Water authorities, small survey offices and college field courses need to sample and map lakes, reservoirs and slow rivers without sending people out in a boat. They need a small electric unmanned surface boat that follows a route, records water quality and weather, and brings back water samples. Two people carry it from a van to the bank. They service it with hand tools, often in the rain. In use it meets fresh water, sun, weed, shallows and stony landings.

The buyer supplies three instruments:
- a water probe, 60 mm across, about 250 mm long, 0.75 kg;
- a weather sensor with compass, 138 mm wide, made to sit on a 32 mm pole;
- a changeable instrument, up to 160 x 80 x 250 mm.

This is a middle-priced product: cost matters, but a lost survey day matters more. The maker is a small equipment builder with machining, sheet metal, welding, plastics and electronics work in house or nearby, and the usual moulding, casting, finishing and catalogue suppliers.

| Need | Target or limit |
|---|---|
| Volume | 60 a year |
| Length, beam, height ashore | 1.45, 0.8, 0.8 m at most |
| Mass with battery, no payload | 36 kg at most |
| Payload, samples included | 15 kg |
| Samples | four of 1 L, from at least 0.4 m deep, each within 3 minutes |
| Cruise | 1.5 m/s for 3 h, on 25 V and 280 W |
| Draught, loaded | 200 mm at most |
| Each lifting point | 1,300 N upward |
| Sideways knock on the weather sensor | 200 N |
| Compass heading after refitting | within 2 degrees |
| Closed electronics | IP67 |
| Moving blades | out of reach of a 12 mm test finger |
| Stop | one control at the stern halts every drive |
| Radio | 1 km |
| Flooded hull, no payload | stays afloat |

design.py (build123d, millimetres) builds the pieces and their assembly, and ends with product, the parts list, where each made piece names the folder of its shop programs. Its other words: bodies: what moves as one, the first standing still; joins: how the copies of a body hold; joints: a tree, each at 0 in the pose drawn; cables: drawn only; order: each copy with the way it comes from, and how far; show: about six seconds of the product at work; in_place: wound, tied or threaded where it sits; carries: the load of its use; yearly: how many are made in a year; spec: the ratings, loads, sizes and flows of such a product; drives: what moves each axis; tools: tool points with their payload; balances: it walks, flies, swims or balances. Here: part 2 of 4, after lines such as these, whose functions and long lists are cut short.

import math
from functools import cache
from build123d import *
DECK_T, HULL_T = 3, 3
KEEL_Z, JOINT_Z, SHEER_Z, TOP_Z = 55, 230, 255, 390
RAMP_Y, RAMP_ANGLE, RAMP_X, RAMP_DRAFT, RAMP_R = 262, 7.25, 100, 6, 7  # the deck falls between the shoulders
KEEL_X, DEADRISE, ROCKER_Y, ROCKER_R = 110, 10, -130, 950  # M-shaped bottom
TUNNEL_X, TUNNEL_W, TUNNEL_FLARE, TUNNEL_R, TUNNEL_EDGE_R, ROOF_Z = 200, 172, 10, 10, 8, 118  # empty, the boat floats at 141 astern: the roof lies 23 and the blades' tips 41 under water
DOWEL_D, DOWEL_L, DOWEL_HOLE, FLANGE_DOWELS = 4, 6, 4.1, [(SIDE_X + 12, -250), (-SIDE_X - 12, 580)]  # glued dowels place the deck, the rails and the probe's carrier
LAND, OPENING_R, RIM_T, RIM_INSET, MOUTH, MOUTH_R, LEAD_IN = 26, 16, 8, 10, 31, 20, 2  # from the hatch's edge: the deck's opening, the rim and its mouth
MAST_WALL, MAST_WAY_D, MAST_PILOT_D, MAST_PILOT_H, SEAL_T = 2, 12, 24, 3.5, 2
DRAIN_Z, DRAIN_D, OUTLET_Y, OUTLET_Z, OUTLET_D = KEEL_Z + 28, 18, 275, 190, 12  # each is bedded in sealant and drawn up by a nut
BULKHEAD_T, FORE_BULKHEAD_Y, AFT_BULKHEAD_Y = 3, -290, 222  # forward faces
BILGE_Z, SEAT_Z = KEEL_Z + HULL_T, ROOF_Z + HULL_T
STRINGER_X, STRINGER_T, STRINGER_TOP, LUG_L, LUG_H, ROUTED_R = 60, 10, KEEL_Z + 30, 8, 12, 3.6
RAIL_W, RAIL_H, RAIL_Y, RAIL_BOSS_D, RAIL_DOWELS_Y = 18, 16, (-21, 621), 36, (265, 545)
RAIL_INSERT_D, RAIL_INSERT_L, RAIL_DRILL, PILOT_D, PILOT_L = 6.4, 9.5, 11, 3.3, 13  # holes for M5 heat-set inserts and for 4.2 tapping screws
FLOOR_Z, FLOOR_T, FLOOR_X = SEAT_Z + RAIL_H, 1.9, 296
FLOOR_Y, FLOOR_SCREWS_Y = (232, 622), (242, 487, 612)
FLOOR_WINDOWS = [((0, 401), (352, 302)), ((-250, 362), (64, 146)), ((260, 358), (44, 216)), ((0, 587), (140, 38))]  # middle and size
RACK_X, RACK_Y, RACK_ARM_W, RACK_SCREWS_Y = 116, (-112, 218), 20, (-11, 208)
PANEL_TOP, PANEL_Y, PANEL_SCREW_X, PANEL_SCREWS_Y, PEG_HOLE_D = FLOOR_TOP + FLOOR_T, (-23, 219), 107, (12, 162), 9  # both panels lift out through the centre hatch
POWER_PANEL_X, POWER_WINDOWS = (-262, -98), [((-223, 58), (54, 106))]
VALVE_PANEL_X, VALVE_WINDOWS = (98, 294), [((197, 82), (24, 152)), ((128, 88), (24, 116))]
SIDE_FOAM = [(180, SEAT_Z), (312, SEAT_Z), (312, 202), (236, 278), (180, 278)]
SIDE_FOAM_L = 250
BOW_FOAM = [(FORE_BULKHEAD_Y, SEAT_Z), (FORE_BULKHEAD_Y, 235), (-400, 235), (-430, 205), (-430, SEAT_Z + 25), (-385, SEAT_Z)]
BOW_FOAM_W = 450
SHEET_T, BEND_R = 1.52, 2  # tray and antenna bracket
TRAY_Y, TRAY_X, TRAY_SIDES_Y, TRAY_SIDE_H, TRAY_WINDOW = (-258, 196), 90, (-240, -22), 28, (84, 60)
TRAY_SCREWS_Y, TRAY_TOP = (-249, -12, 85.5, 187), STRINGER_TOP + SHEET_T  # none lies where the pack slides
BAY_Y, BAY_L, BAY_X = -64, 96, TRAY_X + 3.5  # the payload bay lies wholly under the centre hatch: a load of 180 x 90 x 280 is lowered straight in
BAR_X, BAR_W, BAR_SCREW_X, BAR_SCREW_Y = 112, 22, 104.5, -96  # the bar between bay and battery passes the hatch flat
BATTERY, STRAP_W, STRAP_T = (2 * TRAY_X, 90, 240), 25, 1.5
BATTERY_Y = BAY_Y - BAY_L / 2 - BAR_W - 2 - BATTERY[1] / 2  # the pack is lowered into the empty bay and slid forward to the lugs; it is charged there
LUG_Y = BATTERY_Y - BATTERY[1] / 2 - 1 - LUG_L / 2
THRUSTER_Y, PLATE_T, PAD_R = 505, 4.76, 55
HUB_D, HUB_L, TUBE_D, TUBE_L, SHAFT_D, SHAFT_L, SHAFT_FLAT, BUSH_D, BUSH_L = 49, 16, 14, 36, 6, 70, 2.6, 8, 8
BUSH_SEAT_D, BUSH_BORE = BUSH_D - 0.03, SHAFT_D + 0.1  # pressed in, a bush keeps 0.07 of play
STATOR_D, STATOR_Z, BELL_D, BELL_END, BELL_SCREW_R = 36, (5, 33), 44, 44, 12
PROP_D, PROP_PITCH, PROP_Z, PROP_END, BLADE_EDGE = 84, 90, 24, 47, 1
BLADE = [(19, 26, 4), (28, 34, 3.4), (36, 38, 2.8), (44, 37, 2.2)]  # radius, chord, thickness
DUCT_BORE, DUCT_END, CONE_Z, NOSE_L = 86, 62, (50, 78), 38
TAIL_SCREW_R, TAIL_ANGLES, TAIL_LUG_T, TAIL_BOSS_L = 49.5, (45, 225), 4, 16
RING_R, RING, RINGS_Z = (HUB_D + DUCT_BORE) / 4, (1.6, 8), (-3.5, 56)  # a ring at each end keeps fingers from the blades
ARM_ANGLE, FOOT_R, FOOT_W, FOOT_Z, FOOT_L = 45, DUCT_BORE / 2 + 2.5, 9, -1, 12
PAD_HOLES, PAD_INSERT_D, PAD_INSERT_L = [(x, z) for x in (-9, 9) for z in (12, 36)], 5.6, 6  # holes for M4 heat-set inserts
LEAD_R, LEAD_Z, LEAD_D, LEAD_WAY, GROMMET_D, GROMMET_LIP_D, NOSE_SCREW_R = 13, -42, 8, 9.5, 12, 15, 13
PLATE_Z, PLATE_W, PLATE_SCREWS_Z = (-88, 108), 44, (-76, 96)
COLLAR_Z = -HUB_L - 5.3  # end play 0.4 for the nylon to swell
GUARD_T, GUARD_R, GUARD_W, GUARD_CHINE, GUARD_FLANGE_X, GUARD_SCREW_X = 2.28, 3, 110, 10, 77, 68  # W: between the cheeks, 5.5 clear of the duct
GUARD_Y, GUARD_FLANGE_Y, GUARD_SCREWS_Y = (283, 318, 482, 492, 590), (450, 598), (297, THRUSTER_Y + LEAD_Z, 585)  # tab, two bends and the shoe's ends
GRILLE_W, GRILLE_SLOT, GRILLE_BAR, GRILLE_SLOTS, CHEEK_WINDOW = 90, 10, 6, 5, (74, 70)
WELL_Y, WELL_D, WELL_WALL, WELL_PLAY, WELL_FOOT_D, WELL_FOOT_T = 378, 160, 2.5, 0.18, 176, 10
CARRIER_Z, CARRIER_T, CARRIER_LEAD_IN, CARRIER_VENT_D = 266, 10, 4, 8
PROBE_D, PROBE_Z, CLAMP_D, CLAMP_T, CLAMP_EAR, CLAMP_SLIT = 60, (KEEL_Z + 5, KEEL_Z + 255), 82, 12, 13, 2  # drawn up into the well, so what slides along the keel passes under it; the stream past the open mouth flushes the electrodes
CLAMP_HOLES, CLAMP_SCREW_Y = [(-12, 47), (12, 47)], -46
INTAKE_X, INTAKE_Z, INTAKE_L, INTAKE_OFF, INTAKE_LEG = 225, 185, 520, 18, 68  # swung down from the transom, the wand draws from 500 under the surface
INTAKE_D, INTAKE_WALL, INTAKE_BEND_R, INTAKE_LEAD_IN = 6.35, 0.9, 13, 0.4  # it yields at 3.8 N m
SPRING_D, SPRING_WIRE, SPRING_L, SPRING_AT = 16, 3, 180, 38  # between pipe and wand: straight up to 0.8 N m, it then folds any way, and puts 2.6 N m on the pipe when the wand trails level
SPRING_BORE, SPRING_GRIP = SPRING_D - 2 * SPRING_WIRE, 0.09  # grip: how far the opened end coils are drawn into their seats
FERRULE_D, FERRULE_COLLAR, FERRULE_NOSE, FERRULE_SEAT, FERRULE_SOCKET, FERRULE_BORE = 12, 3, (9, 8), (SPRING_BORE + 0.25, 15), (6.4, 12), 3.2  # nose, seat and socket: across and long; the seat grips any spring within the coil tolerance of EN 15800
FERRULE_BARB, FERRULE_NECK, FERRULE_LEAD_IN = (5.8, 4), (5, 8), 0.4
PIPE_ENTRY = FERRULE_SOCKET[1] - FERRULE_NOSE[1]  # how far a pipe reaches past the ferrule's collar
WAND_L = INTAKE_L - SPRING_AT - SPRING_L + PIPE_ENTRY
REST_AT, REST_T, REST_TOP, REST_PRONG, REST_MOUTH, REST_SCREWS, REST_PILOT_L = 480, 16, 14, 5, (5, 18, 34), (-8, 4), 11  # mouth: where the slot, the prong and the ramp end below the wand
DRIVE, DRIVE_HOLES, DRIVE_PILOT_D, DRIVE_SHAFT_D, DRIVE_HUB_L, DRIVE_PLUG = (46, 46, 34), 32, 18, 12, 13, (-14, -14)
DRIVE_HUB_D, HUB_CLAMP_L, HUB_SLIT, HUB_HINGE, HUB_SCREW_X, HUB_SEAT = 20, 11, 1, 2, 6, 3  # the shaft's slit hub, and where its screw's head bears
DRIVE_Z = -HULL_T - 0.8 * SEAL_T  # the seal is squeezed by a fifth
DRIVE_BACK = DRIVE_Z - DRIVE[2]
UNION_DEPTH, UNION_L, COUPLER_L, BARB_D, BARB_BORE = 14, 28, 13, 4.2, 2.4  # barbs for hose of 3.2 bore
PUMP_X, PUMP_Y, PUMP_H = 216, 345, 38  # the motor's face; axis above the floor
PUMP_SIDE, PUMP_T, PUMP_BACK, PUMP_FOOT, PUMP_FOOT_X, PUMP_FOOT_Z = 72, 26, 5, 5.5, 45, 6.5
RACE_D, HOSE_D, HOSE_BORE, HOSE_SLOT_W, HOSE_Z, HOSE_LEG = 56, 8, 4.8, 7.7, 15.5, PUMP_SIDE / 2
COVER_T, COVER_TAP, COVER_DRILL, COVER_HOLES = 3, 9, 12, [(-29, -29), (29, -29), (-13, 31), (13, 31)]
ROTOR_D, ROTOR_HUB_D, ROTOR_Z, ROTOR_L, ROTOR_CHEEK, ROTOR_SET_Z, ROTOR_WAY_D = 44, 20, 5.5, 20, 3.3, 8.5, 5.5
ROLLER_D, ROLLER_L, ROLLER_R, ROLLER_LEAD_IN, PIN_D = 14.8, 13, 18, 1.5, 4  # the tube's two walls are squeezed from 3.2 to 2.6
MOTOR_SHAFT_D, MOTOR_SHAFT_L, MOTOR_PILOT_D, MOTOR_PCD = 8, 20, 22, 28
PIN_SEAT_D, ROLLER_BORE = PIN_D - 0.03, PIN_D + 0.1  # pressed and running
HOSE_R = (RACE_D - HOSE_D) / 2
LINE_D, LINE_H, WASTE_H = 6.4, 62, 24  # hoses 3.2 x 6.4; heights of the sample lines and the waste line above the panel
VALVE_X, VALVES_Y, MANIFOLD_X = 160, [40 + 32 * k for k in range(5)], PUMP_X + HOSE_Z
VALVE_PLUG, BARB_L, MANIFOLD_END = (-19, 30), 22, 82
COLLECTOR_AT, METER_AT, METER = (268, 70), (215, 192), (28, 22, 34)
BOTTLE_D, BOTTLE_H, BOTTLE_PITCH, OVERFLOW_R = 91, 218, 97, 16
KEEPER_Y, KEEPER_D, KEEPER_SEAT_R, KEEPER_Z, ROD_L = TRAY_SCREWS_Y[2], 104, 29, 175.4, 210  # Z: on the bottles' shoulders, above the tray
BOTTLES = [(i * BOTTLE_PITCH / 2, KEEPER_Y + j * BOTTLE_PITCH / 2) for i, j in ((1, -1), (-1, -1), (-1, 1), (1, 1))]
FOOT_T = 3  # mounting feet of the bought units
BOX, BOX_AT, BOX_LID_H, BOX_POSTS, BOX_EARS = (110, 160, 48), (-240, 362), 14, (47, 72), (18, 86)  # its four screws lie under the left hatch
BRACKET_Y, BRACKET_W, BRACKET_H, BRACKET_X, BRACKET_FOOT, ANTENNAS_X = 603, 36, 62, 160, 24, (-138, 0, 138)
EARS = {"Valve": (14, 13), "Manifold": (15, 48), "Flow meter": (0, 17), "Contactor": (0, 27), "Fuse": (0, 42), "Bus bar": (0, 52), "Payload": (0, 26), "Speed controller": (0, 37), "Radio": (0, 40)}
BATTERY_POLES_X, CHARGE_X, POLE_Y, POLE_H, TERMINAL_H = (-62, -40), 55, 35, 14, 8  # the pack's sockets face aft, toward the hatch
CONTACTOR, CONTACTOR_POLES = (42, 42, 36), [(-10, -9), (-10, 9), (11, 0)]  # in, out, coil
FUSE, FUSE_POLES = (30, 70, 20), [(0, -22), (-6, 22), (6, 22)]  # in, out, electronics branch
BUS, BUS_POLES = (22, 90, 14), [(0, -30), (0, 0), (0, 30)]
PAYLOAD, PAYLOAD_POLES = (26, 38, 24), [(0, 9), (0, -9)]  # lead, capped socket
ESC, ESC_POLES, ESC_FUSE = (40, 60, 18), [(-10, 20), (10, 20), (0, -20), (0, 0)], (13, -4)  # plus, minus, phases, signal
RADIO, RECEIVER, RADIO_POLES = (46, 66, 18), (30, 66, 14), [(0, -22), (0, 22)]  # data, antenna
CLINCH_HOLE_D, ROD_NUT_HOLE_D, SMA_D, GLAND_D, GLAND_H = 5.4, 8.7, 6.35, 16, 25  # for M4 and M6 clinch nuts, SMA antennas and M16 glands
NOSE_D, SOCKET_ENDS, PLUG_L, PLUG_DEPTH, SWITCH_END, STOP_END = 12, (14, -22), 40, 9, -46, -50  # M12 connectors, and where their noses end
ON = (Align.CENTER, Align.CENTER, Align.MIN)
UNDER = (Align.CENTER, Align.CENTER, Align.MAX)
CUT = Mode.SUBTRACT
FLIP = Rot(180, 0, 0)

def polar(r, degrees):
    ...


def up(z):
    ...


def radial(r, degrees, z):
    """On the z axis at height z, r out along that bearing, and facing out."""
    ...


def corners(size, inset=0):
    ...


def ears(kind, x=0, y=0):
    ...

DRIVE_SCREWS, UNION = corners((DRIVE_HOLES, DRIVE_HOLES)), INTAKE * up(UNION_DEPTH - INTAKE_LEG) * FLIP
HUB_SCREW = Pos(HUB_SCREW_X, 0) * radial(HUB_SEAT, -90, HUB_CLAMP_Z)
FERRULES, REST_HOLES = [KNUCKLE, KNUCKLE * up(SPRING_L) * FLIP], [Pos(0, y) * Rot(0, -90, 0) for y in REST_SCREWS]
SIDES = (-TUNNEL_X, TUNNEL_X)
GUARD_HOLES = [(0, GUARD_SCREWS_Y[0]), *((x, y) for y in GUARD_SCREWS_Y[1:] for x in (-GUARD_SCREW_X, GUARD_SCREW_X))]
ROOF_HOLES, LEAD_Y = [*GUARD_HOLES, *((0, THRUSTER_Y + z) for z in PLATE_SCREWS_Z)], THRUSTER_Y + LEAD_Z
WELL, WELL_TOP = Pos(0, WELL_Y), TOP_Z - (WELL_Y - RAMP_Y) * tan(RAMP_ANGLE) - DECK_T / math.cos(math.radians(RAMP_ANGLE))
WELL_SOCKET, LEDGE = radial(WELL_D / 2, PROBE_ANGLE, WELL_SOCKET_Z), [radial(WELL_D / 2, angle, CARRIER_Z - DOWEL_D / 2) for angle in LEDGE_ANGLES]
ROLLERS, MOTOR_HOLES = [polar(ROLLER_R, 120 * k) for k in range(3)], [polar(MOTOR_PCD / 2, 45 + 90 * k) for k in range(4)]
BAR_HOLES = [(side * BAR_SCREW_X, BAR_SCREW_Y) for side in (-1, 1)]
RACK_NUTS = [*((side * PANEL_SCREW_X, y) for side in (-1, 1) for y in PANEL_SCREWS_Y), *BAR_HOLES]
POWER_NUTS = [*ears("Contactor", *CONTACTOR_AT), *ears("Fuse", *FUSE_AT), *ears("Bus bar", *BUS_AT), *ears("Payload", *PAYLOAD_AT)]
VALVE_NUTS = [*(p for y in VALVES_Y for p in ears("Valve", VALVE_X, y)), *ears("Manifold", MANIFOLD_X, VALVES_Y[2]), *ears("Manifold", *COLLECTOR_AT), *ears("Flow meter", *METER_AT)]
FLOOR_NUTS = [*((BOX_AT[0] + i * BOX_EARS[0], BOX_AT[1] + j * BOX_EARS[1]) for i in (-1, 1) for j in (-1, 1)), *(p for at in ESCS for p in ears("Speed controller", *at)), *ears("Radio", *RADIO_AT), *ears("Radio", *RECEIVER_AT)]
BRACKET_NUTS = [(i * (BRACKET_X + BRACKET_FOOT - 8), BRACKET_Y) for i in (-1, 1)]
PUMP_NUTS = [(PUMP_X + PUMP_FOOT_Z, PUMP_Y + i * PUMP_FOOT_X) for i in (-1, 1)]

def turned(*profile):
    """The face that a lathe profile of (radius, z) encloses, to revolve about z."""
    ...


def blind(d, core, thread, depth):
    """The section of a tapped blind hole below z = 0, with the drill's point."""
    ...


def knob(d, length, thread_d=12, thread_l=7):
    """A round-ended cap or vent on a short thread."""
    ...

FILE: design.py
def make_stringer():
    """Drawn flat: x is the boat's y, y its z. Its lug places the tray, and stops the battery's foot."""
    front, rear, radius = FORE_BULKHEAD_Y, AFT_BULKHEAD_Y + BULKHEAD_T, ROCKER_R - HULL_T
    toe = (front, KEEL_Z + ROCKER_R - math.sqrt(radius**2 - (ROCKER_Y - front) ** 2) + 0.5)
    with BuildPart() as stringer:
        with BuildSketch() as side:
            with BuildLine():
                Polyline((ROCKER_Y + 10, BILGE_Z), (rear, BILGE_Z), (rear, STRINGER_TOP), (front, STRINGER_TOP), toe)
                TangentArc((ROCKER_Y + 10, BILGE_Z), toe, tangent=(-1, 0))
            make_face()
            with Locations((LUG_Y, STRINGER_TOP)):
                RectangleRounded(LUG_L, 2 * LUG_H, ROUTED_R)
            fillet([v for v in side.vertices() if abs(v.Y - STRINGER_TOP) < 0.01 and front < v.X < rear], ROUTED_R)
            with Locations((BAY_Y, STRINGER_TOP)):  # for the payload's strap
                RectangleRounded(STRAP_W + 6, 9, 4, mode=CUT)
        extrude(amount=STRINGER_T / 2, both=True)
        with Locations(*[Pos(y, STRINGER_TOP) * Rot(-90, 0, 0) for y in TRAY_SCREWS_Y]):
            Hole(PILOT_D / 2, depth=PILOT_L)
    return stringer.part


def rail_outline():
    with BuildSketch() as outline:
        with Locations((0, sum(RAIL_Y) / 2)):
            RectangleRounded(RAIL_W, RAIL_Y[1] - RAIL_Y[0], 4)
        with Locations(*[(0, y) for y in GUARD_SCREWS_Y[1:]]):  # arms over the guard's flanges
            SlotOverall(2 * GUARD_FLANGE_X, RAIL_W)
        with Locations((0, LEAD_Y)):
            Circle(RAIL_BOSS_D / 2)
        fillet([v for v in outline.vertices() if abs(v.X) < RAIL_BOSS_D / 2 and RAIL_Y[0] + 10 < v.Y < RAIL_Y[1] - 10], 5)
    return outline.sketch


def make_rail():
    """Of the hull's own ASA and bonded to it all over, so that both stretch alike. Each wet hole ends blind in it, on an insert that the skin shuts in."""
    with BuildPart() as rail:
        extrude(rail_outline(), amount=RAIL_H)
        with Locations(*ROOF_HOLES):
            Hole(RAIL_INSERT_D / 2, depth=RAIL_DRILL)
        with Locations(*[(0, y) for y in RAIL_DOWELS_Y]):
            Hole(DOWEL_HOLE / 2, depth=DOWEL_L - HULL_T)
        with Locations(*[(0, y, RAIL_H) for y in (*RACK_SCREWS_Y, *FLOOR_SCREWS_Y)]):
            Hole(PILOT_D / 2, depth=PILOT_L)
        with Locations((0, LEAD_Y)):  # M16 x 1.5 for the gland
            Hole(GLAND_D / 2)
    return rail.part


def make_side_foam():
    with BuildPart() as block:
        with BuildSketch(Plane.XZ):
            Polygon(*SIDE_FOAM, align=None)
        extrude(amount=SIDE_FOAM_L / 2, both=True)
    return block.part


def make_bow_foam():
    with BuildPart() as block:
        with BuildSketch(Plane.YZ):
            Polygon(*BOW_FOAM, align=None)
        extrude(amount=BOW_FOAM_W / 2, both=True)
    return block.part


def span(xs, ys, radius=10):
    with BuildSketch() as rectangle:
        with Locations((sum(xs) / 2, sum(ys) / 2)):
            RectangleRounded(xs[1] - xs[0], ys[1] - ys[0], radius)
    return rectangle.sketch


def floor_plate(outlines, rounds, windows):
    """A flat sheet with round holes of each diameter, and windows."""
    with BuildPart() as plate:
        with BuildSketch():
            add(outlines)
            for d, places in rounds:
                with Locations(*places):
                    Circle(d / 2, mode=CUT)
            for at, size in windows:
                with Locations(at):
                    RectangleRounded(*size, 8, mode=CUT)
        extrude(amount=FLOOR_T)
    return plate.part


def make_rack():
    """Holds payload and bottles upright; its four arms lie on the rails and carry the two panels. It is open ahead, for the battery to slide through."""
    reach = TUNNEL_X + RAIL_W / 2
    arms = [span((-reach, reach), (y - RACK_ARM_W / 2, y + RACK_ARM_W / 2), 4) for y in RACK_SCREWS_Y]
    rounds = [(4.5, [(x, y) for x in SIDES for y in RACK_SCREWS_Y]), (CLINCH_HOLE_D, RACK_NUTS), (BOTTLE_D + 1.5, BOTTLES), (7, [(0, KEEPER_Y)])]
    return floor_plate([span((-RACK_X, RACK_X), RACK_Y), *arms], rounds, [((0, BAY_Y - BAR_W), (2 * BAY_X, BAY_L + 2 * BAR_W))])


def make_bay_bar():
    """Shuts the rack's open end: it keeps the battery forward, and stops the payload when the bow strikes."""
    front = BAY_Y - BAY_L / 2
    return floor_plate([span((-BAR_X, BAR_X), (front - BAR_W, BAR_SCREW_Y + 12), 6)], [(4.5, BAR_HOLES)], [((0, BAY_Y), (2 * BAY_X, BAY_L))])


def panel(side, xs, nuts, windows):
    """The heads of the rack's screws place it, and two thumb screws hold it."""
    rounds = [(PEG_HOLE_D, [(side * TUNNEL_X, y) for y in RACK_SCREWS_Y]), (4.5, [(side * PANEL_SCREW_X, y) for y in PANEL_SCREWS_Y]), (CLINCH_HOLE_D, nuts)]
    return floor_plate([span(xs, PANEL_Y)], rounds, windows)


def make_power_panel():
    return panel(-1, POWER_PANEL_X, POWER_NUTS, POWER_WINDOWS)


def make_valve_panel():
    return panel(1, VALVE_PANEL_X, VALVE_NUTS, VALVE_WINDOWS)


def make_floor():
    rounds = [(4.5, [(x, y) for x in SIDES for y in FLOOR_SCREWS_Y]), (CLINCH_HOLE_D, [*FLOOR_NUTS, *BRACKET_NUTS, *PUMP_NUTS]), (28, [(x, LEAD_Y) for x in SIDES])]
    return floor_plate([span((-FLOOR_X, FLOOR_X), FLOOR_Y)], rounds, FLOOR_WINDOWS)


def make_keeper():
    """Presses the four bottles down by their shoulders, and keeps their necks apart."""
    with BuildPart() as keeper:
        with BuildSketch():
            Circle(KEEPER_D / 2)
            with Locations(*corners((BOTTLE_PITCH, BOTTLE_PITCH))):
                Circle(KEEPER_SEAT_R, mode=CUT)
        extrude(amount=RIM_T)
        Hole(6.6 / 2)
    return keeper.part


def bent(points, thickness=SHEET_T, radius=BEND_R):
    """The section of a bent strip; the metal lies to the left of the points."""
    radii = [radius + thickness * ((b - a).cross(c - b).Z > 0) for a, b, c in zip(*(map(Vector, points[k:]) for k in range(3)))]
    with BuildSketch() as section:
        with BuildLine():
            FilletPolyline(*points, radius=radii)
            offset(amount=thickness, side=Side.LEFT)
        make_face()
    return section.sketch


TRAY_SIDE_X = TRAY_X + 2.5 + SHEET_T
TRAY_PROFILE = [(-TRAY_SIDE_X, TRAY_SIDE_H), (-TRAY_SIDE_X, 0), (TRAY_SIDE_X, 0), (TRAY_SIDE_X, TRAY_SIDE_H)]
TRAY_HOLES = [(x, y) for x in (-STRINGER_X, STRINGER_X) for y in TRAY_SCREWS_Y]


def tray_cutouts():
    with BuildSketch() as cutouts:
        with Locations(*[(side * (TRAY_X + TRAY_SIDE_H), BAY_Y) for side in (-1, 1)]):  # the payload's strap comes up here
            Rectangle(2 * TRAY_SIDE_H, STRAP_W + 8)
        with Locations(*[(0, BATTERY_Y + end * (BATTERY[1] / 2 + 2)) for end in (-1, 1)]):  # and the battery's here
            SlotCenterToCenter(STRAP_W + 2, 4)
        with Locations(*TRAY_HOLES):
            Circle(4.5 / 2)
        with Locations((-STRINGER_X, LUG_Y), (STRINGER_X, LUG_Y)):
            RectangleRounded(STRINGER_T + 1.2, LUG_L + 2 * ROUTED_R + 0.6, 1)
        with Locations((0, KEEPER_Y)):
            Circle(ROD_NUT_HOLE_D / 2)
        with Locations(*BOTTLES):  # spilt water drains here
            Circle(BOTTLE_D / 2 - 18)
        with Locations((0, BAY_Y)):
            RectangleRounded(*TRAY_WINDOW, 12)
    return cutouts.sketch


def tray_base():
    return span((-TRAY_X, TRAY_X), TRAY_Y, 6)


def make_tray():
    with BuildPart() as tray:
        extrude(tray_base(), amount=SHEET_T)
        extrude(Plane.XZ.offset(-TRAY_SIDES_Y[1]) * bent(TRAY_PROFILE), amount=TRAY_SIDES_Y[1] - TRAY_SIDES_Y[0], dir=(0, -1, 0))
        extrude(tray_cutouts(), amount=TRAY_SIDE_H, mode=CUT)
    return tray.part


BRACKET_PROFILE = [(-BRACKET_X - BRACKET_FOOT, 0), (-BRACKET_X, 0), (-BRACKET_X, BRACKET_H), (BRACKET_X, BRACKET_H), (BRACKET_X, 0), (BRACKET_X + BRACKET_FOOT, 0)]
ANTENNA_HOLES = (6.6, 12.5, 6.6)


def make_antenna_bracket():
    with BuildPart() as bracket:
        extrude(Plane.XZ * bent(BRACKET_PROFILE), amount=BRACKET_W / 2, both=True)
        with Locations(*[(x, 0) for x, _ in BRACKET_NUTS]):
            Hole(5 / 2)
        for x, d in zip(ANTENNAS_X, ANTENNA_HOLES):
            with Locations((x, 0)):
                Hole(d / 2)
    return bracket.part


# ================================================================ thrusters
PAD_PLACES = [Pos(x, PAD_R, z) * Rot(-90, 0, 0) for x, z in PAD_HOLES]
TAIL_SCREWS = [polar(TAIL_SCREW_R, angle) for angle in TAIL_ANGLES]
BUSH_SEATS = [up(-HUB_L) * FLIP, up(TUBE_L)]
ARM_ANGLES = [ARM_ANGLE + 90 * k for k in range(4)]
DUCT_SCREW_R, NOSE_SCREW_Z = FOOT_R + 2.6, -HUB_L - 9


def finger_ring(z):
    with BuildSketch(Plane.XZ) as section:
        with Locations((RING_R, z)):
            SlotOverall(RING[1], RING[0], rotation=90)
    return section.sketch


def foil(keep):
    """The ring's section ahead of the tail's joint, or behind it."""
    bore = DUCT_BORE / 2
    with BuildSketch(Plane.XZ) as section:
        with BuildLine():
            Polyline((bore, 8), (bore, DUCT_END), (bore + 1.6, DUCT_END))
            Spline((bore + 1.6, DUCT_END), (bore + 4, 35), (bore + 6.4, 4), (bore + 6.2, -7), (bore + 4, -11), (bore + 1.4, -7), (bore, 8), tangents=((0.1, -1), (0, 1)))
        make_face()
        split(bisect_by=Plane.ZX.offset(CONE_Z[0]), keep=keep)
    return section.sketch


def tail_lugs():
    with BuildSketch(Plane.XY.offset(CONE_Z[0])) as lugs:
        with PolarLocations(TAIL_SCREW_R - 1, len(TAIL_ANGLES), TAIL_ANGLES[0]):
            SlotCenterToCenter(2, 8)
    return lugs.sketch


def make_duct():
    """A foil-section ring with the mounting pad."""
    bore = DUCT_BORE / 2
    with BuildPart() as duct:
        revolve(foil(Keep.BOTTOM), Axis.Z)
        with BuildSketch(Plane.XZ.offset(-PAD_R)):
            with Locations((0, sum(z for _, z in PAD_HOLES) / 4)):
                RectangleRounded(30, 36, 6)
        extrude(amount=PAD_R - bore - 0.5)
        extrude(tail_lugs(), amount=-TAIL_BOSS_L)
        for angle in ARM_ANGLES:
            with Locations(radial(FOOT_R + 0.1, angle, FOOT_Z + FOOT_L / 2 - 15)):  # pocket for the arm's foot
                Box(30, FOOT_W + 0.4, 8, align=UNDER, mode=CUT)
            with Locations(radial(DUCT_SCREW_R + 4, angle, FOOT_Z)):
                Cylinder(3.1, 4, align=UNDER, mode=CUT)
                Cylinder(1.6, 8, align=UNDER, mode=CUT)
        with Locations(*PAD_PLACES):  # for the heat-set inserts
            Cylinder(PAD_INSERT_D / 2, PAD_INSERT_L + 1.5, align=UNDER, mode=CUT)
        with Locations(*[(*p, CONE_Z[0]) for p in TAIL_SCREWS]):
            Cylinder(1.15, 11, align=UNDER, mode=CUT)
    return duct.part


def make_tail_cone():
    """The cone on four vanes, in the duct's trailing edge. It comes off aft with two screws, and the propeller with two more."""
    bore, hub = DUCT_BORE / 2, HUB_D / 2
    with BuildPart() as tail:
        revolve(foil(Keep.TOP), Axis.Z)
        extrude(tail_lugs(), amount=TAIL_LUG_T)
        with BuildSketch(Plane.XZ):
            with BuildLine():
                Polyline((0, CONE_Z[1] - 3), (hub - 13, CONE_Z[1] - 7), (hub - 5, CONE_Z[0] + 12), (hub - 2.5, CONE_Z[0]), (hub, CONE_Z[0]))
                TangentArc((hub, CONE_Z[0]), (0, CONE_Z[1]), tangent=(0, 1))
                Line((0, CONE_Z[1]), (0, CONE_Z[1] - 3))
            make_face()
        revolve(axis=Axis.Z)
        for angle in ARM_ANGLES:
            with BuildSketch(Plane(radial(hub - 3, angle, (CONE_Z[0] + DUCT_END) / 2))):
                Ellipse(5, 1.6)
            extrude(amount=bore - hub + 3.8)
        revolve(finger_ring(RINGS_Z[1]), Axis.Z)
        with Locations(*TAIL_SCREWS):
            Hole(3.2 / 2)
    return tail.part


def make_stator_base():
    """The hub with its bearing tube, and four swept arms that carry the duct."""
    hub, tube = HUB_D / 2, TUBE_D / 2 - 0.15  # the stator's glue line
    with BuildPart() as base:
        revolve(turned((BUSH_SEAT_D / 2, -HUB_L), (18.5, -HUB_L), (18.5, -HUB_L - 2), (20, -HUB_L - 2), (20.5, -HUB_L - 1.5), (20.5, -HUB_L), (hub, -HUB_L), (hub, 0), (9, 0), (9, STATOR_Z[0]), (tube, STATOR_Z[0]),
                       (tube, TUBE_L - 0.6), (tube - 0.6, TUBE_L), (BUSH_SEAT_D / 2, TUBE_L)), Axis.Z)
        for angle in ARM_ANGLES:
            for r, z, chord, thick in ((hub - 2, -HUB_L / 2, 14, 7), (FOOT_R - 6, FOOT_Z, 10, 5.5)):
                with BuildSketch(Plane(radial(r, angle, z))):
                    Ellipse(chord / 2, thick / 2)
            loft()
            with Locations(radial(FOOT_R, angle, FOOT_Z)):
                Box(FOOT_L, FOOT_W, 6.5, align=UNDER)
                Cylinder(1.15, 8.5, align=UNDER, mode=CUT)
        revolve(finger_ring(RINGS_Z[0]), Axis.Z)
        with Locations(*BUSH_SEATS):  # the bore is reamed through in one pass, so both bushes stand in line
            Cone(BUSH_SEAT_D / 2, BUSH_D / 2 + 0.4, 0.4, align=UNDER, mode=CUT)
        with Locations((0, LEAD_R, -HUB_L)):
            Cylinder(LEAD_WAY / 2, HUB_L, align=ON, mode=CUT)
        with Locations((-NOSE_SCREW_R, 0, -HUB_L), (NOSE_SCREW_R, 0, -HUB_L)):
            Cylinder(1.15, 9, align=ON, mode=CUT)
    return base.part


def make_nose_cone():
    with BuildPart() as nose:
        with BuildSketch(Plane.XZ):
            with Locations((0, -HUB_L)):
                Ellipse(HUB_D / 2, NOSE_L)
                Rectangle(HUB_D, NOSE_L + 1, align=(Align.MIN, Align.MAX), mode=Mode.INTERSECT)
        revolve(axis=Axis.Z)
        revolve(up(-HUB_L) * turned((0, 0), (9, 0), (9, -22), (0, -28)), Axis.Z, mode=CUT)
        revolve(up(-HUB_L) * turned((18, 0), (20.75, 0), (20.75, -2.5), (18, -2.5)), Axis.Z, mode=CUT)  # takes the base's spigot
        with BuildSketch(Plane.XZ):  # the cable's way out
            with Locations((0, LEAD_Z + 16)):
                SlotCenterToCenter(28, LEAD_WAY, rotation=90)
        extrude(amount=-HUB_D, mode=CUT)
        with Locations(*[(x, 0, NOSE_SCREW_Z) for x in (-NOSE_SCREW_R, NOSE_SCREW_R)]):
            Cylinder(3, NOSE_L, align=UNDER, mode=CUT)
            Cylinder(1.6, 10, align=ON, mode=CUT)
    return nose.part


def make_right_propeller():
    """Three blades of even pitch on a sleeve that slips over the magnet bell."""
    hub, bore = HUB_D / 2, BELL_D / 2 + 0.15
    with BuildPart() as blade:
        for r, chord, thick in BLADE:
            with BuildSketch(Plane((r, 0, PROP_Z), x_dir=(0, 2 * math.pi * r, PROP_PITCH), z_dir=(1, 0, 0))):
                with BuildLine():  # a flat face aft and a cambered back
                    Polyline((-chord / 2, 0), (-chord / 2, BLADE_EDGE), (chord / 2, BLADE_EDGE), (chord / 2, 0))
                    ThreePointArc((chord / 2, 0), (0, BLADE_EDGE - thick), (-chord / 2, 0))
                make_face()
        loft()
        Cylinder(PROP_D / 2, 2 * PROP_END, rotation=(0, 0, 180), mode=Mode.INTERSECT)
    with BuildPart() as propeller:
        with Locations((0, 0, 1)):
            Cylinder(hub, PROP_END - 1, align=ON)
        with PolarLocations(0, 3):
            add(blade.part)
        revolve(turned((0, 0), (bore + 1.5, 0), (bore, 1.5), (bore, BELL_END), (0, BELL_END)), Axis.Z, mode=CUT)
        with Locations((-BELL_SCREW_R, 0, PROP_END), (BELL_SCREW_R, 0, PROP_END)):
            Hole(3.4 / 2, depth=5)
        with Locations((0, -BELL_SCREW_R, PROP_END), (0, BELL_SCREW_R, PROP_END)):  # cooling water leaves here
            Hole(3, depth=5)
    return propeller.part

def make_left_propeller():
    with BuildPart() as propeller:
        add(mirror(make_right_propeller(), Plane.XZ, mode=Mode.PRIVATE))
    return propeller.part


def make_stator():
    low, high = STATOR_Z
    with BuildPart() as stator:
        revolve(turned((TUBE_D / 2, low), (10, low), (10, low - 4), (16.5, low - 4), (16.5, low), (STATOR_D / 2, low), (STATOR_D / 2, high), (16.5, high), (16.5, high + 4), (10, high + 4), (10, high), (TUBE_D / 2, high)), Axis.Z)
        with PolarLocations(STATOR_D / 2, 12, 15):  # slots between the twelve teeth
            Box(3, 2, 2 * TUBE_L, mode=CUT)
    return stator.part


def make_magnet_bell():
    """Sold with its shaft."""
    r, can, shaft, tip = BELL_D / 2, BELL_D / 2 - 1.5, SHAFT_D / 2, BELL_END - SHAFT_L
    with BuildPart() as bell:
        revolve(turned((can, 2), (r, 2), (r, BELL_END - 0.5), (r - 0.5, BELL_END), (0, BELL_END), (0, tip), (shaft - 0.6, tip), (shaft, tip + 0.6),
                       (shaft, TUBE_L + 1.1), (6, TUBE_L + 1.1), (6, BELL_END - 5), (can, BELL_END - 5)), Axis.Z)
        with Locations((SHAFT_FLAT, 0, COLLAR_Z)):  # flat for the collar's screw
            Box(2, SHAFT_D, 6, align=(Align.MIN, Align.CENTER, Align.CENTER), mode=CUT)
        with Locations((0, 0, STATOR_Z[0])), PolarLocations(STATOR_D / 2 + 0.5, 14):  # magnets
            Box(2.3, 6.5, STATOR_Z[1] - STATOR_Z[0], align=(Align.MIN, Align.CENTER, Align.MIN))
        with Locations((-BELL_SCREW_R, 0, BELL_END), (BELL_SCREW_R, 0, BELL_END)):
            Hole(3 / 2, depth=6)
        with Locations((0, -BELL_SCREW_R, BELL_END), (0, BELL_SCREW_R, BELL_END)):
            Hole(3, depth=6)
    return bell.part


def make_bush():
    bore = BUSH_BORE / 2
    with BuildPart() as bush:
        revolve(turned((bore, 1 - BUSH_L), (BUSH_D / 2 - 0.3, 1 - BUSH_L), (BUSH_D / 2, 1.5 - BUSH_L), (BUSH_D / 2, 0), (6, 0), (6, 1), (bore, 1)), Axis.Z)
    return bush.part


def make_collar():
    with BuildPart() as collar:
        Cylinder(6, 8)
        Hole(SHAFT_D / 2 + 0.01)
        with Locations(radial(6, 0, 0)):
            Hole(2, depth=5)
    return collar.part


def make_thruster_plate():
    """Drawn flat: y runs aft, z up."""
    front, rear = PLATE_Z
    with BuildPart() as plate:
        with BuildSketch() as lens:
            with BuildLine():
                for side in (-1, 1):
                    ThreePointArc((side * 9, front), (side * PLATE_W / 2, (front + rear) / 2), (side * 9, rear))
                Line((-9, front), (9, front))
                Line((-9, rear), (9, rear))
            make_face()
            fillet(lens.vertices(), 8)
        extrude(amount=PLATE_T)
        with Locations((0, LEAD_Z, PLATE_T)):
            CounterSinkHole(GROMMET_D / 2, GROMMET_LIP_D / 2, counter_sink_angle=90)
        with Locations(*[(0, z) for z in PLATE_SCREWS_Z]):
            Hole(5.5 / 2)
        with Locations(*[(x, z, PLATE_T) for x, z in PAD_HOLES]):
            CounterSinkHole(4.5 / 2, 9.2 / 2, counter_sink_angle=90)
    return plate.part


def make_grommet():
    """Its upper lip lies in the plate's countersink."""
    bore, seat, lip = LEAD_D / 2 + 0.1, GROMMET_D / 2, (GROMMET_LIP_D - GROMMET_D) / 2
    with BuildPart() as grommet:
        revolve(turned((bore, -2), (seat + 1, -2), (seat + 2, 0), (seat, 0), (seat, PLATE_T - lip), (seat + lip - 0.6, PLATE_T - 0.6), (seat, PLATE_T - 0.1), (bore, PLATE_T - 0.1)), Axis.Z)
    return grommet.part


GUARD_TOP, CHEEK_X = ROOF_Z - GUARD_T, GUARD_W / 2 + GUARD_T
GUARD_HALF = [(CHEEK_X - GUARD_CHINE, 0), (CHEEK_X, GUARD_CHINE), (CHEEK_X, GUARD_TOP), (GUARD_FLANGE_X, GUARD_TOP)]  # the chine lets a straight punch into the deep channel
GUARD_SECTION = [*((-x, z) for x, z in GUARD_HALF[::-1]), *GUARD_HALF]
GUARD_PROFILE = [(GUARD_Y[0], GUARD_TOP), (GUARD_Y[1], GUARD_TOP), (GUARD_Y[2], 0), (GUARD_Y[3], 0)]
GUARD_SLOPE = math.dist(GUARD_PROFILE[1], GUARD_PROFILE[2])


def guard_slots():
    """Two rows, with a bar across between them; y runs down the slope from the upper bend."""
    length = (GUARD_SLOPE - 28 - GRILLE_BAR) / 2
    with BuildSketch() as slots:
        with Locations((0, GUARD_SLOPE / 2)), GridLocations(GRILLE_SLOT + GRILLE_BAR, length + GRILLE_BAR, GRILLE_SLOTS, 2):
            SlotOverall(length, GRILLE_SLOT, rotation=90)
    return slots.sketch


def guard_cheek():
    """The guard from the side: x is the boat's y, y its z."""
    with BuildSketch() as cheek:
        (fore, aft), (front, rear), low, high = GUARD_Y[3:], GUARD_FLANGE_Y, GUARD_CHINE + 10, ROOF_Z - 14
        Polygon((fore, 0), (aft, 0), (aft, low), (rear, high), (rear, ROOF_Z), (front, ROOF_Z), (front, high), (fore, low), align=None)
        with Locations(((fore + aft) / 2 - 4, ROOF_Z / 2)):
            RectangleRounded(*CHEEK_WINDOW, 14, mode=CUT)
    return cheek.sketch


def make_weed_guard():
    """A skeg round the thruster: a shoe on two cheeks, and a slotted ramp ahead. It touches the duct nowhere, and takes the ground's load to the rail."""
    slope = Plane((0, *GUARD_PROFILE[1]), x_dir=(1, 0, 0), z_dir=(0, GUARD_TOP, GUARD_Y[2] - GUARD_Y[1]))
    with BuildPart() as guard:
        extrude(Plane.XZ.offset(-GUARD_FLANGE_Y[1]) * bent(GUARD_SECTION, GUARD_T, GUARD_R), amount=GUARD_FLANGE_Y[1] - GUARD_FLANGE_Y[0], dir=(0, -1, 0))
        extrude(Plane.YZ * guard_cheek(), amount=GUARD_FLANGE_X + 1, both=True, mode=Mode.INTERSECT)
        extrude(Plane.YZ * bent(GUARD_PROFILE, GUARD_T, GUARD_R), amount=GRILLE_W / 2, both=True)
        extrude(slope * guard_slots(), amount=GUARD_T + 1, both=True, mode=CUT)
        with Locations(*[(*p, ROOF_Z) for p in GUARD_HOLES]):
            Hole(5.5 / 2, depth=GUARD_T + 1)
    return guard.part


# ================================================================ well and sampler
def make_well_tube():
    with BuildPart() as tube:
        with Locations((0, 0, KEEL_Z)):
            Cylinder(WELL_D / 2, TOP_Z, align=ON)
        Hole(WELL_D / 2 - WELL_WALL)
        split(bisect_by=Plane(up(WELL_TOP) * Rot(-RAMP_ANGLE, 0, 0)), keep=Keep.BOTTOM)
        with Locations(WELL_SOCKET):
            Hole(GLAND_D / 2 + 0.25, depth=6)
        with Locations(*LEDGE):  # the carrier lies on three dowels
            Hole(DOWEL_HOLE / 2, depth=6)
    return tube.part


def make_well_foot():
    with BuildPart() as foot:
        Cylinder(WELL_FOOT_D / 2, WELL_FOOT_T, align=ON)
        Hole(WELL_D / 2 + WELL_PLAY)
    return foot.part


CARRIER_VENTS = [polar(60, angle) for angle in (0, 180, 225, 315)]


def make_probe_carrier():
    """A cone leads the probe in. The vents are too small for a thumb screw to fall through."""
    bore = PROBE_D / 2 + 0.5
    with BuildPart() as carrier:
        Cylinder(WELL_D / 2 - WELL_WALL - WELL_PLAY, CARRIER_T, align=ON)
        with Locations((0, 0, CARRIER_T)):
            CounterSinkHole(bore, bore + CARRIER_LEAD_IN, counter_sink_angle=60)
        with Locations(*CARRIER_VENTS):
            Hole(CARRIER_VENT_D / 2)
        with Locations(*CLAMP_HOLES):
            Hole(5 / 2)
    return carrier.part


def clamp_outline():
    with BuildSketch() as outline:
        Circle(CLAMP_D / 2)
        with Locations((0, CLAMP_SCREW_Y + 4)):
            RectangleRounded(2 * CLAMP_EAR, 22, 3)
        with Locations((0, CLAMP_HOLES[0][1] - 5)):
            RectangleRounded(42, 28, 8)
        Circle(PROBE_D / 2, mode=CUT)
        Rectangle(CLAMP_SLIT, CLAMP_D, align=(Align.CENTER, Align.MAX), mode=CUT)
    return outline.sketch


def make_probe_clamp():
    with BuildPart() as clamp:
        extrude(clamp_outline(), amount=CLAMP_T)
        with Locations(*CLAMP_HOLES):
            Hole(5.5 / 2)
        with Locations(Pos(0, CLAMP_SCREW_Y, CLAMP_T / 2) * Rot(0, 90, 0)):
            Cylinder(5.5 / 2, CLAMP_EAR, align=ON, mode=CUT)
            Cylinder(5 / 2, CLAMP_EAR, align=UNDER, mode=CUT)
    return clamp.part


def make_probe():
    """A sonde with four electrodes in a slotted guard."""
    r, (low, high) = PROBE_D / 2, PROBE_Z
    with BuildPart() as probe:
        revolve(turned((0, low), (r - 1, low), (r, low + 1), (r, high - 8), (r - 8, high), (8, high), (8, high + 14), (0, high + 14)), Axis.Z)
        with Locations((0, 0, low + 3)):
            Cylinder(r - 3, 70, align=ON, mode=CUT)
        with Locations((0, 0, low + 38)), PolarLocations(r, 6):
            Box(12, 14, 56, mode=CUT)
        with Locations((0, 0, low + 10)), PolarLocations(14, 4):
            Cylinder(6, 65, align=ON)
    return probe.part


def make_intake_pipe():
    """One leg runs through the drive's hollow shaft; z points aft, and the other leg carries the spring and the wand."""
    with BuildPart() as pipe:
        with BuildLine(Plane.XZ) as path:
            FilletPolyline((0, -INTAKE_LEG), (0, INTAKE_OFF), (-SPRING_AT - PIPE_ENTRY, INTAKE_OFF), radius=INTAKE_BEND_R)
        with BuildSketch(Plane.XY.offset(-INTAKE_LEG)):
            Circle(INTAKE_D / 2)
            Circle(INTAKE_D / 2 - INTAKE_WALL, mode=CUT)
        sweep(path=path.line)
        ends = pipe.faces().filter_by(GeomType.PLANE)
        chamfer([end.outer_wire().edge() for end in ends], INTAKE_LEAD_IN)  # leads it through the O-rings of shaft and union
    return pipe.part


def tube(d, bore, length):
    with BuildPart() as part:
        Cylinder(d / 2, length, align=ON)
        Hole(bore / 2)
    return part.part


def make_intake_wand():
    return tube(INTAKE_D, INTAKE_D - 2 * INTAKE_WALL, WAND_L)


def make_intake_spring():
    """Its end coils are twisted open onto the ferrules' seats, and tighten under a pull. The close-wound coils are drawn as a tube"""
    opened, seat_l = FERRULE_SEAT[0] - SPRING_GRIP, FERRULE_SEAT[1]
    with BuildPart() as spring:
        add(tube(SPRING_D, SPRING_BORE, SPRING_L))
        with Locations(Location(), up(SPRING_L) * FLIP):  # the end coils
            Cylinder(opened / 2 + SPRING_WIRE, seat_l, align=ON)
            Cylinder(opened / 2, seat_l, align=ON, mode=CUT)
    return spring.part


def make_intake_hose():
    """Carries the water through the spring, which keeps it from kinking."""
    return tube(HOSE_D, HOSE_BORE, SPRING_L - 2 * FERRULE_SEAT[1])


def make_intake_ferrule():
    """A socket for the pipe, a collar and a seat for the spring, and a barb for the hose."""
    (nose, back), (seat, step), (neck, neck_l), (ridge, ridge_l), (socket, _) = ((d / 2, length) for d, length in (FERRULE_NOSE, FERRULE_SEAT, FERRULE_NECK, FERRULE_BARB, FERRULE_SOCKET))
    collar, bore, tip = FERRULE_D / 2, FERRULE_BORE / 2, step + neck_l + ridge_l
    with BuildPart() as ferrule:
        revolve(turned((socket, FERRULE_LEAD_IN - back), (socket + FERRULE_LEAD_IN, -back), (nose, -back), (nose, -FERRULE_COLLAR), (collar, -FERRULE_COLLAR), (collar, 0), (seat, 0), (seat, step - 2), (seat - 0.8, step), (neck, step), (neck, tip - ridge_l),
                       (ridge, tip - ridge_l), (ridge, tip - ridge_l + 0.5), (ridge - 0.6, tip), (bore, tip), (bore, PIPE_ENTRY), (socket, PIPE_ENTRY)), Axis.Z)
    return ferrule.part


def rest_outline():
    """x runs aft from the transom, and y down from the stowed wand."""
    (slot, prong, ramp), inner, outer = REST_MOUTH, INTAKE_OFF - ROUTED_R, INTAKE_OFF + ROUTED_R
    back = outer + REST_PRONG
    with BuildSketch() as outline:
        with BuildLine():
            Polyline((inner, 0), (inner, slot), (2, ramp), (0, ramp), (0, -REST_TOP), (back - 6, -REST_TOP), (back, 6 - REST_TOP), (back, slot), (back + 1.5, prong), (back - 0.5, prong), (outer, slot), (outer, 0))
            ThreePointArc((outer, 0), (INTAKE_OFF, -ROUTED_R), (inner, 0))
        make_face()
    return outline.sketch


def make_intake_rest():
    """A fork that the wand swings up into. It holds the wand's end fore, aft and upward; pushed down, the spring gives, and brings it back."""
    with BuildPart() as rest:
        extrude(rest_outline(), amount=REST_T / 2, both=True)
        with Locations(*REST_HOLES):
            Hole(PILOT_D / 2, depth=REST_PILOT_L)
    return rest.part


def make_intake_drive():
    """The case of the worm servo, with its motor on top; the shaft's lip seal lies in the pilot."""
    with BuildPart() as case:
        with BuildSketch(Plane.XY.offset(DRIVE_Z)):
            RectangleRounded(*DRIVE[:2], 5)
        extrude(amount=-DRIVE[2])
        with Locations(Pos(10, -DRIVE[1] / 2, (DRIVE_Z + DRIVE_BACK) / 2) * Rot(90, 0, 0)):
            Cylinder(12.5, 46, align=ON)
        Cylinder(DRIVE_PILOT_D / 2, -DRIVE_Z, align=UNDER)
        with Locations((*DRIVE_PLUG, DRIVE_BACK)):
            Cylinder(NOSE_D / 2, PLUG_DEPTH + 1, align=UNDER)
        Hole(DRIVE_SHAFT_D / 2 + 0.03)
        with Locations(*[(*p, DRIVE_Z) for p in DRIVE_SCREWS]):
            Cylinder(4 / 2, 9, align=UNDER, mode=CUT)
    return case.part


def make_intake_shaft():
    """Its slit hub grips the thin pipe all round; the screw takes 1.5 N m. The two O-rings in its bore, which seal on the pipe, are not drawn"""
    bore, r, hub, end = INTAKE_D / 2 + 0.025, DRIVE_SHAFT_D / 2, DRIVE_HUB_D / 2, DRIVE_BACK - DRIVE_HUB_L
    with BuildPart() as shaft:
        revolve(turned((bore, end), (hub, end), (hub, DRIVE_BACK - 0.1), (r, DRIVE_BACK - 0.1), (r, 0.1), (r + 1.5, 0.1), (r + 1.5, 3), (bore + 0.6, 3), (bore, 2.4)), Axis.Z)
        with Locations((HUB_HINGE - hub, 0, end)):
            Box(DRIVE_HUB_D, HUB_SLIT, HUB_CLAMP_L, align=(Align.MIN, Align.CENTER, Align.MIN), mode=CUT)
        with Locations((0, HUB_SLIT / 2, end + HUB_CLAMP_L)):  # a cut across frees the jaw
            Box(DRIVE_HUB_D, DRIVE_HUB_D, HUB_SLIT, align=(Align.CENTER, Align.MAX, Align.MIN), mode=CUT)
        with Locations(HUB_SCREW):
            Cylinder(7.4 / 2, hub, align=ON, mode=CUT)
            Cylinder(4.3 / 2, HUB_SEAT, align=UNDER, mode=CUT)
            Cylinder(4 / 2, HUB_SEAT + hub, align=UNDER, mode=CUT)
    return shaft.part


def make_drive_seal():
    with BuildPart() as seal:
        with BuildSketch():
            RectangleRounded(DRIVE[0] - 1, DRIVE[1] - 1, 4.5)
            Circle(DRIVE_PILOT_D / 2 + 0.25, mode=CUT)
            with Locations(*DRIVE_SCREWS):
                Circle(4.5 / 2, mode=CUT)
        extrude(amount=SEAL_T)
    return seal.part


def make_strainer():
    bore = INTAKE_D / 2 - 0.045
    with BuildPart() as strainer:
        revolve(turned((0, -30), (10, -30), (10, -2), (6, 2), (6, 10), (bore, 10), (bore, 0), (2.3, 0), (2.3, -3), (8.5, -4), (8.5, -28), (0, -28)), Axis.Z)
        with Locations((0, 0, -16)), PolarLocations(9, 12):
            Box(4, 1.2, 20, mode=CUT)
    return strainer.part


def barb(tip):
    """The profile of a hose barb, from its root out to its tip and in to its bore."""
    return [(BARB_D / 2, tip - 10), (BARB_D / 2, tip - 3), (BARB_D / 2 - 0.5, tip), (BARB_BORE / 2, tip)]


def make_intake_union():
    bore, depth = INTAKE_D / 2 - 0.045, UNION_DEPTH
    with BuildPart() as union:
        revolve(turned((bore, 0), (7, 0), (7, depth), (5, UNION_L - 10), *barb(UNION_L), (BARB_BORE / 2, depth), (bore, depth)), Axis.Z)
    return union.part


def make_hose_coupler():
    """Its large barb wedges the pump's tube in the housing's slot, and its collar keeps the rollers from drawing the tube in."""
    large = HOSE_BORE / 2 + 0.25
    with BuildPart() as coupler:
        revolve(turned((BARB_BORE / 2, -10), (large - 0.5, -10), (large, -7), (large, 0), (5, 0), (5, COUPLER_L - 10), *barb(COUPLER_L)), Axis.Z)
    return coupler.part


def make_outlet():
    """Flushing water and the bottles' overflow leave the boat here, above the waterline; z points into the hull."""
    r = OUTLET_D / 2
    with BuildPart() as outlet:
        revolve(turned((BARB_BORE / 2, -2.5), (9, -2.5), (10, -1), (10, 0), (r, 0), (r, 12), (r - 1, 13), (BARB_D / 2, 13), *barb(24)), Axis.Z)
    return outlet.part


def pump_outline():
    with BuildSketch() as outline:
        with Locations((0, PUMP_SIDE / 2)):
            Rectangle(PUMP_SIDE, PUMP_SIDE / 2 + PUMP_H, align=(Align.CENTER, Align.MAX))
        with Locations((0, -PUMP_H)):
            Rectangle(2 * PUMP_FOOT_X + 14, PUMP_FOOT, align=(Align.CENTER, Align.MIN))
        fillet(outline.vertices().group_by(Axis.Y)[-1], 6)
        fillet([v for v in outline.vertices() if abs(v.Y + PUMP_H - PUMP_FOOT) < 0.01 and abs(v.X) < PUMP_FOOT_X], 3.5)
    return outline.sketch


HOSE_PORTS = [Pos(x, HOSE_LEG, HOSE_Z) * Rot(-90, 0, 0) for x in (HOSE_R, -HOSE_R)]  # inlet and outlet
KEY_HOLE = radial(PUMP_SIDE / 2, 180, ROTOR_Z + ROTOR_SET_Z)
FOOT_HOLES = [Pos(x, PUMP_FOOT - PUMP_H, PUMP_FOOT_Z) * Rot(-90, 0, 0) for x in (-PUMP_FOOT_X, PUMP_FOOT_X)]


def make_pump_housing():
    """The tube is laid in from the cover's side, into two open slots, while the rotor is turned once."""
    with BuildPart() as housing:
        extrude(pump_outline(), amount=PUMP_T)
        with Locations((0, 0, PUMP_T)):
            CounterBoreHole(MOTOR_PILOT_D / 2 + 0.05, RACE_D / 2, PUMP_T - PUMP_BACK)
        with Locations(*[(x, 0, HOSE_Z - HOSE_D / 2) for x in (-HOSE_R, HOSE_R)]):
            Box(HOSE_SLOT_W, PUMP_SIDE, PUMP_T, align=(Align.CENTER, Align.MIN, Align.MIN), mode=CUT)
        with Locations(KEY_HOLE):  # the key reaches the rotor's set screw here
            Hole(5 / 2, depth=12)
        with Locations(*[(*p, PUMP_BACK) for p in MOTOR_HOLES]):
            CounterSinkHole(3.4 / 2, 6.9 / 2, counter_sink_angle=90)
        with Locations(*[(*p, PUMP_T) for p in COVER_HOLES]):
            add(Solid.revolve(blind(3, 2.5, COVER_TAP, COVER_DRILL).face(), 360, Axis.Z), mode=CUT)
        with Locations(*FOOT_HOLES):
            Hole(4.5 / 2, depth=PUMP_FOOT)
    return housing.part


def make_pump_cover():
    with BuildPart() as cover:
        with BuildSketch():
            RectangleRounded(PUMP_SIDE, PUMP_SIDE, 6)
            with Locations(*COVER_HOLES):
                Circle(3.4 / 2, mode=CUT)
        extrude(amount=COVER_T)
    return cover.part


def make_pump_rotor():
    """The shaft's end stops on the shoulder in its bore."""
    r, hub, bore, way, shoulder = ROTOR_D / 2, ROTOR_HUB_D / 2, MOTOR_SHAFT_D / 2, ROTOR_WAY_D / 2, MOTOR_SHAFT_L - ROTOR_Z
    with BuildPart() as rotor:
        revolve(turned((bore, 0.5), (bore + 0.5, 0), (r, 0), (r, ROTOR_CHEEK), (hub, ROTOR_CHEEK), (hub, ROTOR_L - ROTOR_CHEEK), (r, ROTOR_L - ROTOR_CHEEK), (r, ROTOR_L),
                       (way, ROTOR_L), (way, shoulder), (bore, shoulder)), Axis.Z)
        with Locations(*[(*p, ROTOR_L) for p in ROLLERS]):  # the pins are pressed in flush
            CounterSinkHole(PIN_SEAT_D / 2, PIN_D / 2 + 0.3, counter_sink_angle=90)
        with Locations(radial(hub, 180, ROTOR_SET_Z)):
            Hole(4 / 2, depth=hub - bore + 1)
    return rotor.part


def make_pump_roller():
    r, bore = ROLLER_D / 2, ROLLER_BORE / 2
    with BuildPart() as roller:
        revolve(turned((bore, 0), (r - 0.5, 0), (r, 0.5), (r, ROLLER_L - ROLLER_LEAD_IN), (r - ROLLER_LEAD_IN, ROLLER_L), (bore, ROLLER_L)), Axis.Z)
    return roller.part


def make_pump_tube():
    """Drawn round where the rollers flatten it"""
    with BuildPart() as tube:
        with BuildLine(Plane.XY.offset(HOSE_Z)) as path:
            Line((HOSE_R, HOSE_LEG), (HOSE_R, 0))
            ThreePointArc((HOSE_R, 0), (0, -HOSE_R), (-HOSE_R, 0))
            Line((-HOSE_R, 0), (-HOSE_R, HOSE_LEG))
        with BuildSketch(Plane(HOSE_PORTS[0])):
            Circle(HOSE_D / 2)
            Circle(HOSE_BORE / 2, mode=CUT)
        sweep(path=path.line)
    return tube.part


def make_pump_motor():
    with BuildPart() as motor:
        revolve(turned((0, -88), (7, -88), (7, -84), (17.9, -84), (17.9, -27), (18, -27), (18, 0), (MOTOR_PILOT_D / 2, 0), (MOTOR_PILOT_D / 2, 2), (4.05, 2), (4.05, -10), (0, -10)), Axis.Z)
        with Locations(*MOTOR_HOLES):
            Cylinder(3 / 2, 7, align=UNDER, mode=CUT)
    return motor.part


def make_pump_shaft():
    with BuildPart() as shaft:
        with Locations((0, 0, -9.9)):
            Cylinder(MOTOR_SHAFT_D / 2 - 0.01, 9.9 + MOTOR_SHAFT_L, align=ON)
        chamfer(shaft.edges().sort_by(Axis.Z)[-1], 0.5)
        with Locations((-3, 0, 5)):
            Box(4, 10, 20, align=(Align.MAX, Align.CENTER, Align.MIN), mode=CUT)
    return shaft.part


def feet(kind, width):
    """The mounting foot of a bought unit, with a hole at each end."""
    with BuildSketch() as foot:
        SlotCenterPoint((0, 0), EARS[kind], width)
        with Locations(*ears(kind)):
            Circle(4.5 / 2, mode=CUT)
    return foot.sketch


def make_valve():
    with BuildPart() as valve:
        extrude(feet("Valve", 12), amount=FOOT_T)
        revolve(turned((0, 0), (12.5, 0), (12.5, 48), (8, 50), (8, LINE_H + 8), (6, LINE_H + 10), (0, LINE_H + 10)), Axis.Z)
        with Locations(Pos(0, 0, LINE_H) * Rot(0, 90, 0)):  # the line lies in the pinch head
            Cylinder(LINE_D / 2 + 0.2, 30, mode=CUT)
        with Locations((0, 0, VALVE_PLUG[1])):  # socket
            Box(-VALVE_PLUG[0], 16, 9, align=(Align.MAX, Align.CENTER, Align.CENTER))
    return valve.part


def gallery(height, turn):
    """A tube on two posts, with five barbs that are turned so far from upright, and one at its aft end."""
    outlets = [Pos(0, y - VALVES_Y[2], height) * Rot(0, turn, 0) for y in VALVES_Y]
    with BuildPart() as manifold:
        extrude(feet("Manifold", 14), amount=FOOT_T)
        Box(16, 106, FOOT_T, align=ON)
        with Locations((0, -48), (0, 48)):
            Box(10, 10, height, align=ON)
        with Locations(Pos(0, -72, height) * Rot(-90, 0, 0)):
            Cylinder(7, 144, align=ON)
        with Locations(*outlets):
            Cylinder(BARB_D / 2, BARB_L, align=ON)
        with Locations(Pos(0, -69, height) * Rot(-90, 0, 0)):
            Cylinder(BARB_D / 2, 69 + MANIFOLD_END, align=ON)
            Cylinder(BARB_BORE / 2, 69 + MANIFOLD_END, align=ON, mode=CUT)
        with Locations(*outlets):
            Cylinder(BARB_BORE / 2, BARB_L, align=ON, mode=CUT)
    return manifold.part


def make_manifold():
    return gallery(LINE_H, -90)


def make_collector():
    return gallery(WASTE_H, 0)


def make_flow_meter():
    with BuildPart() as meter:
        add(unit("Flow meter", METER, [(0, 0)]))
        with Locations(Pos(0, 0, WASTE_H) * Rot(0, 90, 0)):
            Cylinder(BARB_D / 2, METER[0] + BARB_L)
            Hole(BARB_BORE / 2)
    return meter.part


def make_bottle():
    r = BOTTLE_D / 2
    with BuildPart() as bottle:
        revolve(turned((0, 0), (r - 4, 0), (r, 4), (r, 155), (r - 5, 168), (25, 178), (25, 183), (23.8, 183), (23.8, 177), (r - 6, 167), (r - 1.2, 154.5), (r - 1.2, 4.5), (r - 4.5, 1.2), (0, 1.2)), Axis.Z)
        revolve(turned((BARB_BORE / 2, 199), (23.8, 199), (23.8, 183), (28, 183), (28, 200), (27, 201), (5, 201), (5, BOTTLE_H - 10), *barb(BOTTLE_H)), Axis.Z)  # the screw cap with its hose barb is drawn as one with the bottle
        with Locations((OVERFLOW_R, 0, BOTTLE_H)):  # air, and then the overflow, leave by a barb whose non-return valve is not drawn
            Cylinder(BARB_D / 2, 18, align=UNDER)
            Cylinder(BARB_BORE / 2, 20, align=UNDER, mode=CUT)
    return bottle.part


# ================================================================ electrics
def make_battery():
    with BuildPart() as battery:
        Box(*BATTERY, align=ON)
        fillet(battery.edges().filter_by(Axis.Z), 10)
        chamfer(battery.edges().group_by(Axis.Z)[-1], 3)
        with Locations(*[(x, POLE_Y, BATTERY[2]) for x in (*BATTERY_POLES_X, CHARGE_X)]):  # keyed power sockets, and the charging socket
            Box(16, 20, POLE_H, align=(Align.CENTER, Align.MAX, Align.MIN))
        with Locations(Pos(CHARGE_X, POLE_Y, BATTERY[2] + POLE_H / 2) * Rot(-90, 0, 0)):  # its cap
            Cylinder(6, 8, align=ON)
        with BuildSketch(Plane.XY.offset(BATTERY[2])):  # the carrying handle lies folded in a recess
            with Locations((0, -13)):
                RectangleRounded(146, 46, 14)
                RectangleRounded(140, 40, 11, mode=CUT)
            with Locations((0, -8)):
                RectangleRounded(120, 30, 6)
        extrude(amount=-10, mode=CUT)
    return battery.part


def strap(width, load_h, buckle):
    """A loop round the tray and a load of that width and height, with its cam buckle."""
    top = SHEET_T + load_h
    with BuildPart() as loop:
        with BuildSketch(Plane.XZ):
            with Locations((0, top / 2)):
                RectangleRounded(width + 2 * STRAP_T, top + 2 * STRAP_T, 2)
                Rectangle(width, top, mode=CUT)
        extrude(amount=STRAP_W / 2, both=True)
        with Locations(buckle):
            Box(36, STRAP_W + 4, 9, align=ON)
    return loop.part


def make_strap():
    """It runs fore and aft. Its long end is held up while the pack slides in, and is buckled on the face that looks at the hatch."""
    return strap(BATTERY[1], BATTERY[2], Pos(BATTERY[1] / 2 + 1, 0, BATTERY[2] - 40) * Rot(0, 90, 0))


def make_payload_strap():
    """It is laid into the stringers' notches before the tray, and stays there."""
    return strap(2 * TRAY_X, 0, Pos(30, 0, SHEET_T + 1))


def unit(kind, size, terminals, terminal_d=8):
    """A bought unit: a case on a foot, with its terminals or sockets on top."""
    with BuildPart() as part:
        extrude(feet(kind, 14), amount=FOOT_T)
        with BuildSketch():
            RectangleRounded(*size[:2], min(size[:2]) / 5)
        extrude(amount=size[2])
        chamfer(part.edges().group_by(Axis.Z)[-1], 1.5)
        with Locations(*[(*p, size[2]) for p in terminals]):
            Cylinder(terminal_d / 2, TERMINAL_H, align=ON)
    return part.part


def make_contactor():
    return unit("Contactor", CONTACTOR, CONTACTOR_POLES)


def make_fuse_holder():
    return unit("Fuse", FUSE, FUSE_POLES)


def make_bus_bar():
    return unit("Bus bar", BUS, BUS_POLES)


def make_payload_socket():
    return unit("Payload", PAYLOAD, PAYLOAD_POLES, NOSE_D)


def make_speed_controller():
    with BuildPart() as controller:
        add(unit("Speed controller", ESC, ESC_POLES, 10))
        with Locations((*ESC_FUSE, ESC[2])):  # the cap of its blade fuse
            Box(8, 22, TERMINAL_H, align=ON)
    return controller.part


def make_data_radio():
    return unit("Radio", RADIO, RADIO_POLES)


def make_receiver():
    return unit("Radio", RECEIVER, RADIO_POLES)


def make_whip_antenna():
    return knob(11, 112, SMA_D, 10)


def make_satellite_antenna():
    """Receiver and antenna in one case; its four-core lead leaves by the hollow stud."""
    return knob(34, 58, NOSE_D, 10)


def make_leak_sensor():
    with BuildPart() as sensor:
        Box(22, 36, 10, align=ON)
        fillet(sensor.edges().filter_by(Axis.Z), 4)
        Cylinder(4, 18, align=ON)
    return sensor.part


def box_shell(height):
    """One half of the control box, open upward, with its four corner posts."""
    with BuildPart() as half:
        with BuildSketch():
            RectangleRounded(*BOX[:2], 8)
        extrude(amount=height)
        with BuildSketch(Plane.XY.offset(2.5)):
            RectangleRounded(BOX[0] - 5, BOX[1] - 5, 5.5)
            with Locations(*corners([2 * p for p in BOX_POSTS])):
                Circle(6.5, mode=CUT)
        extrude(amount=height, mode=CUT)
    return half.part
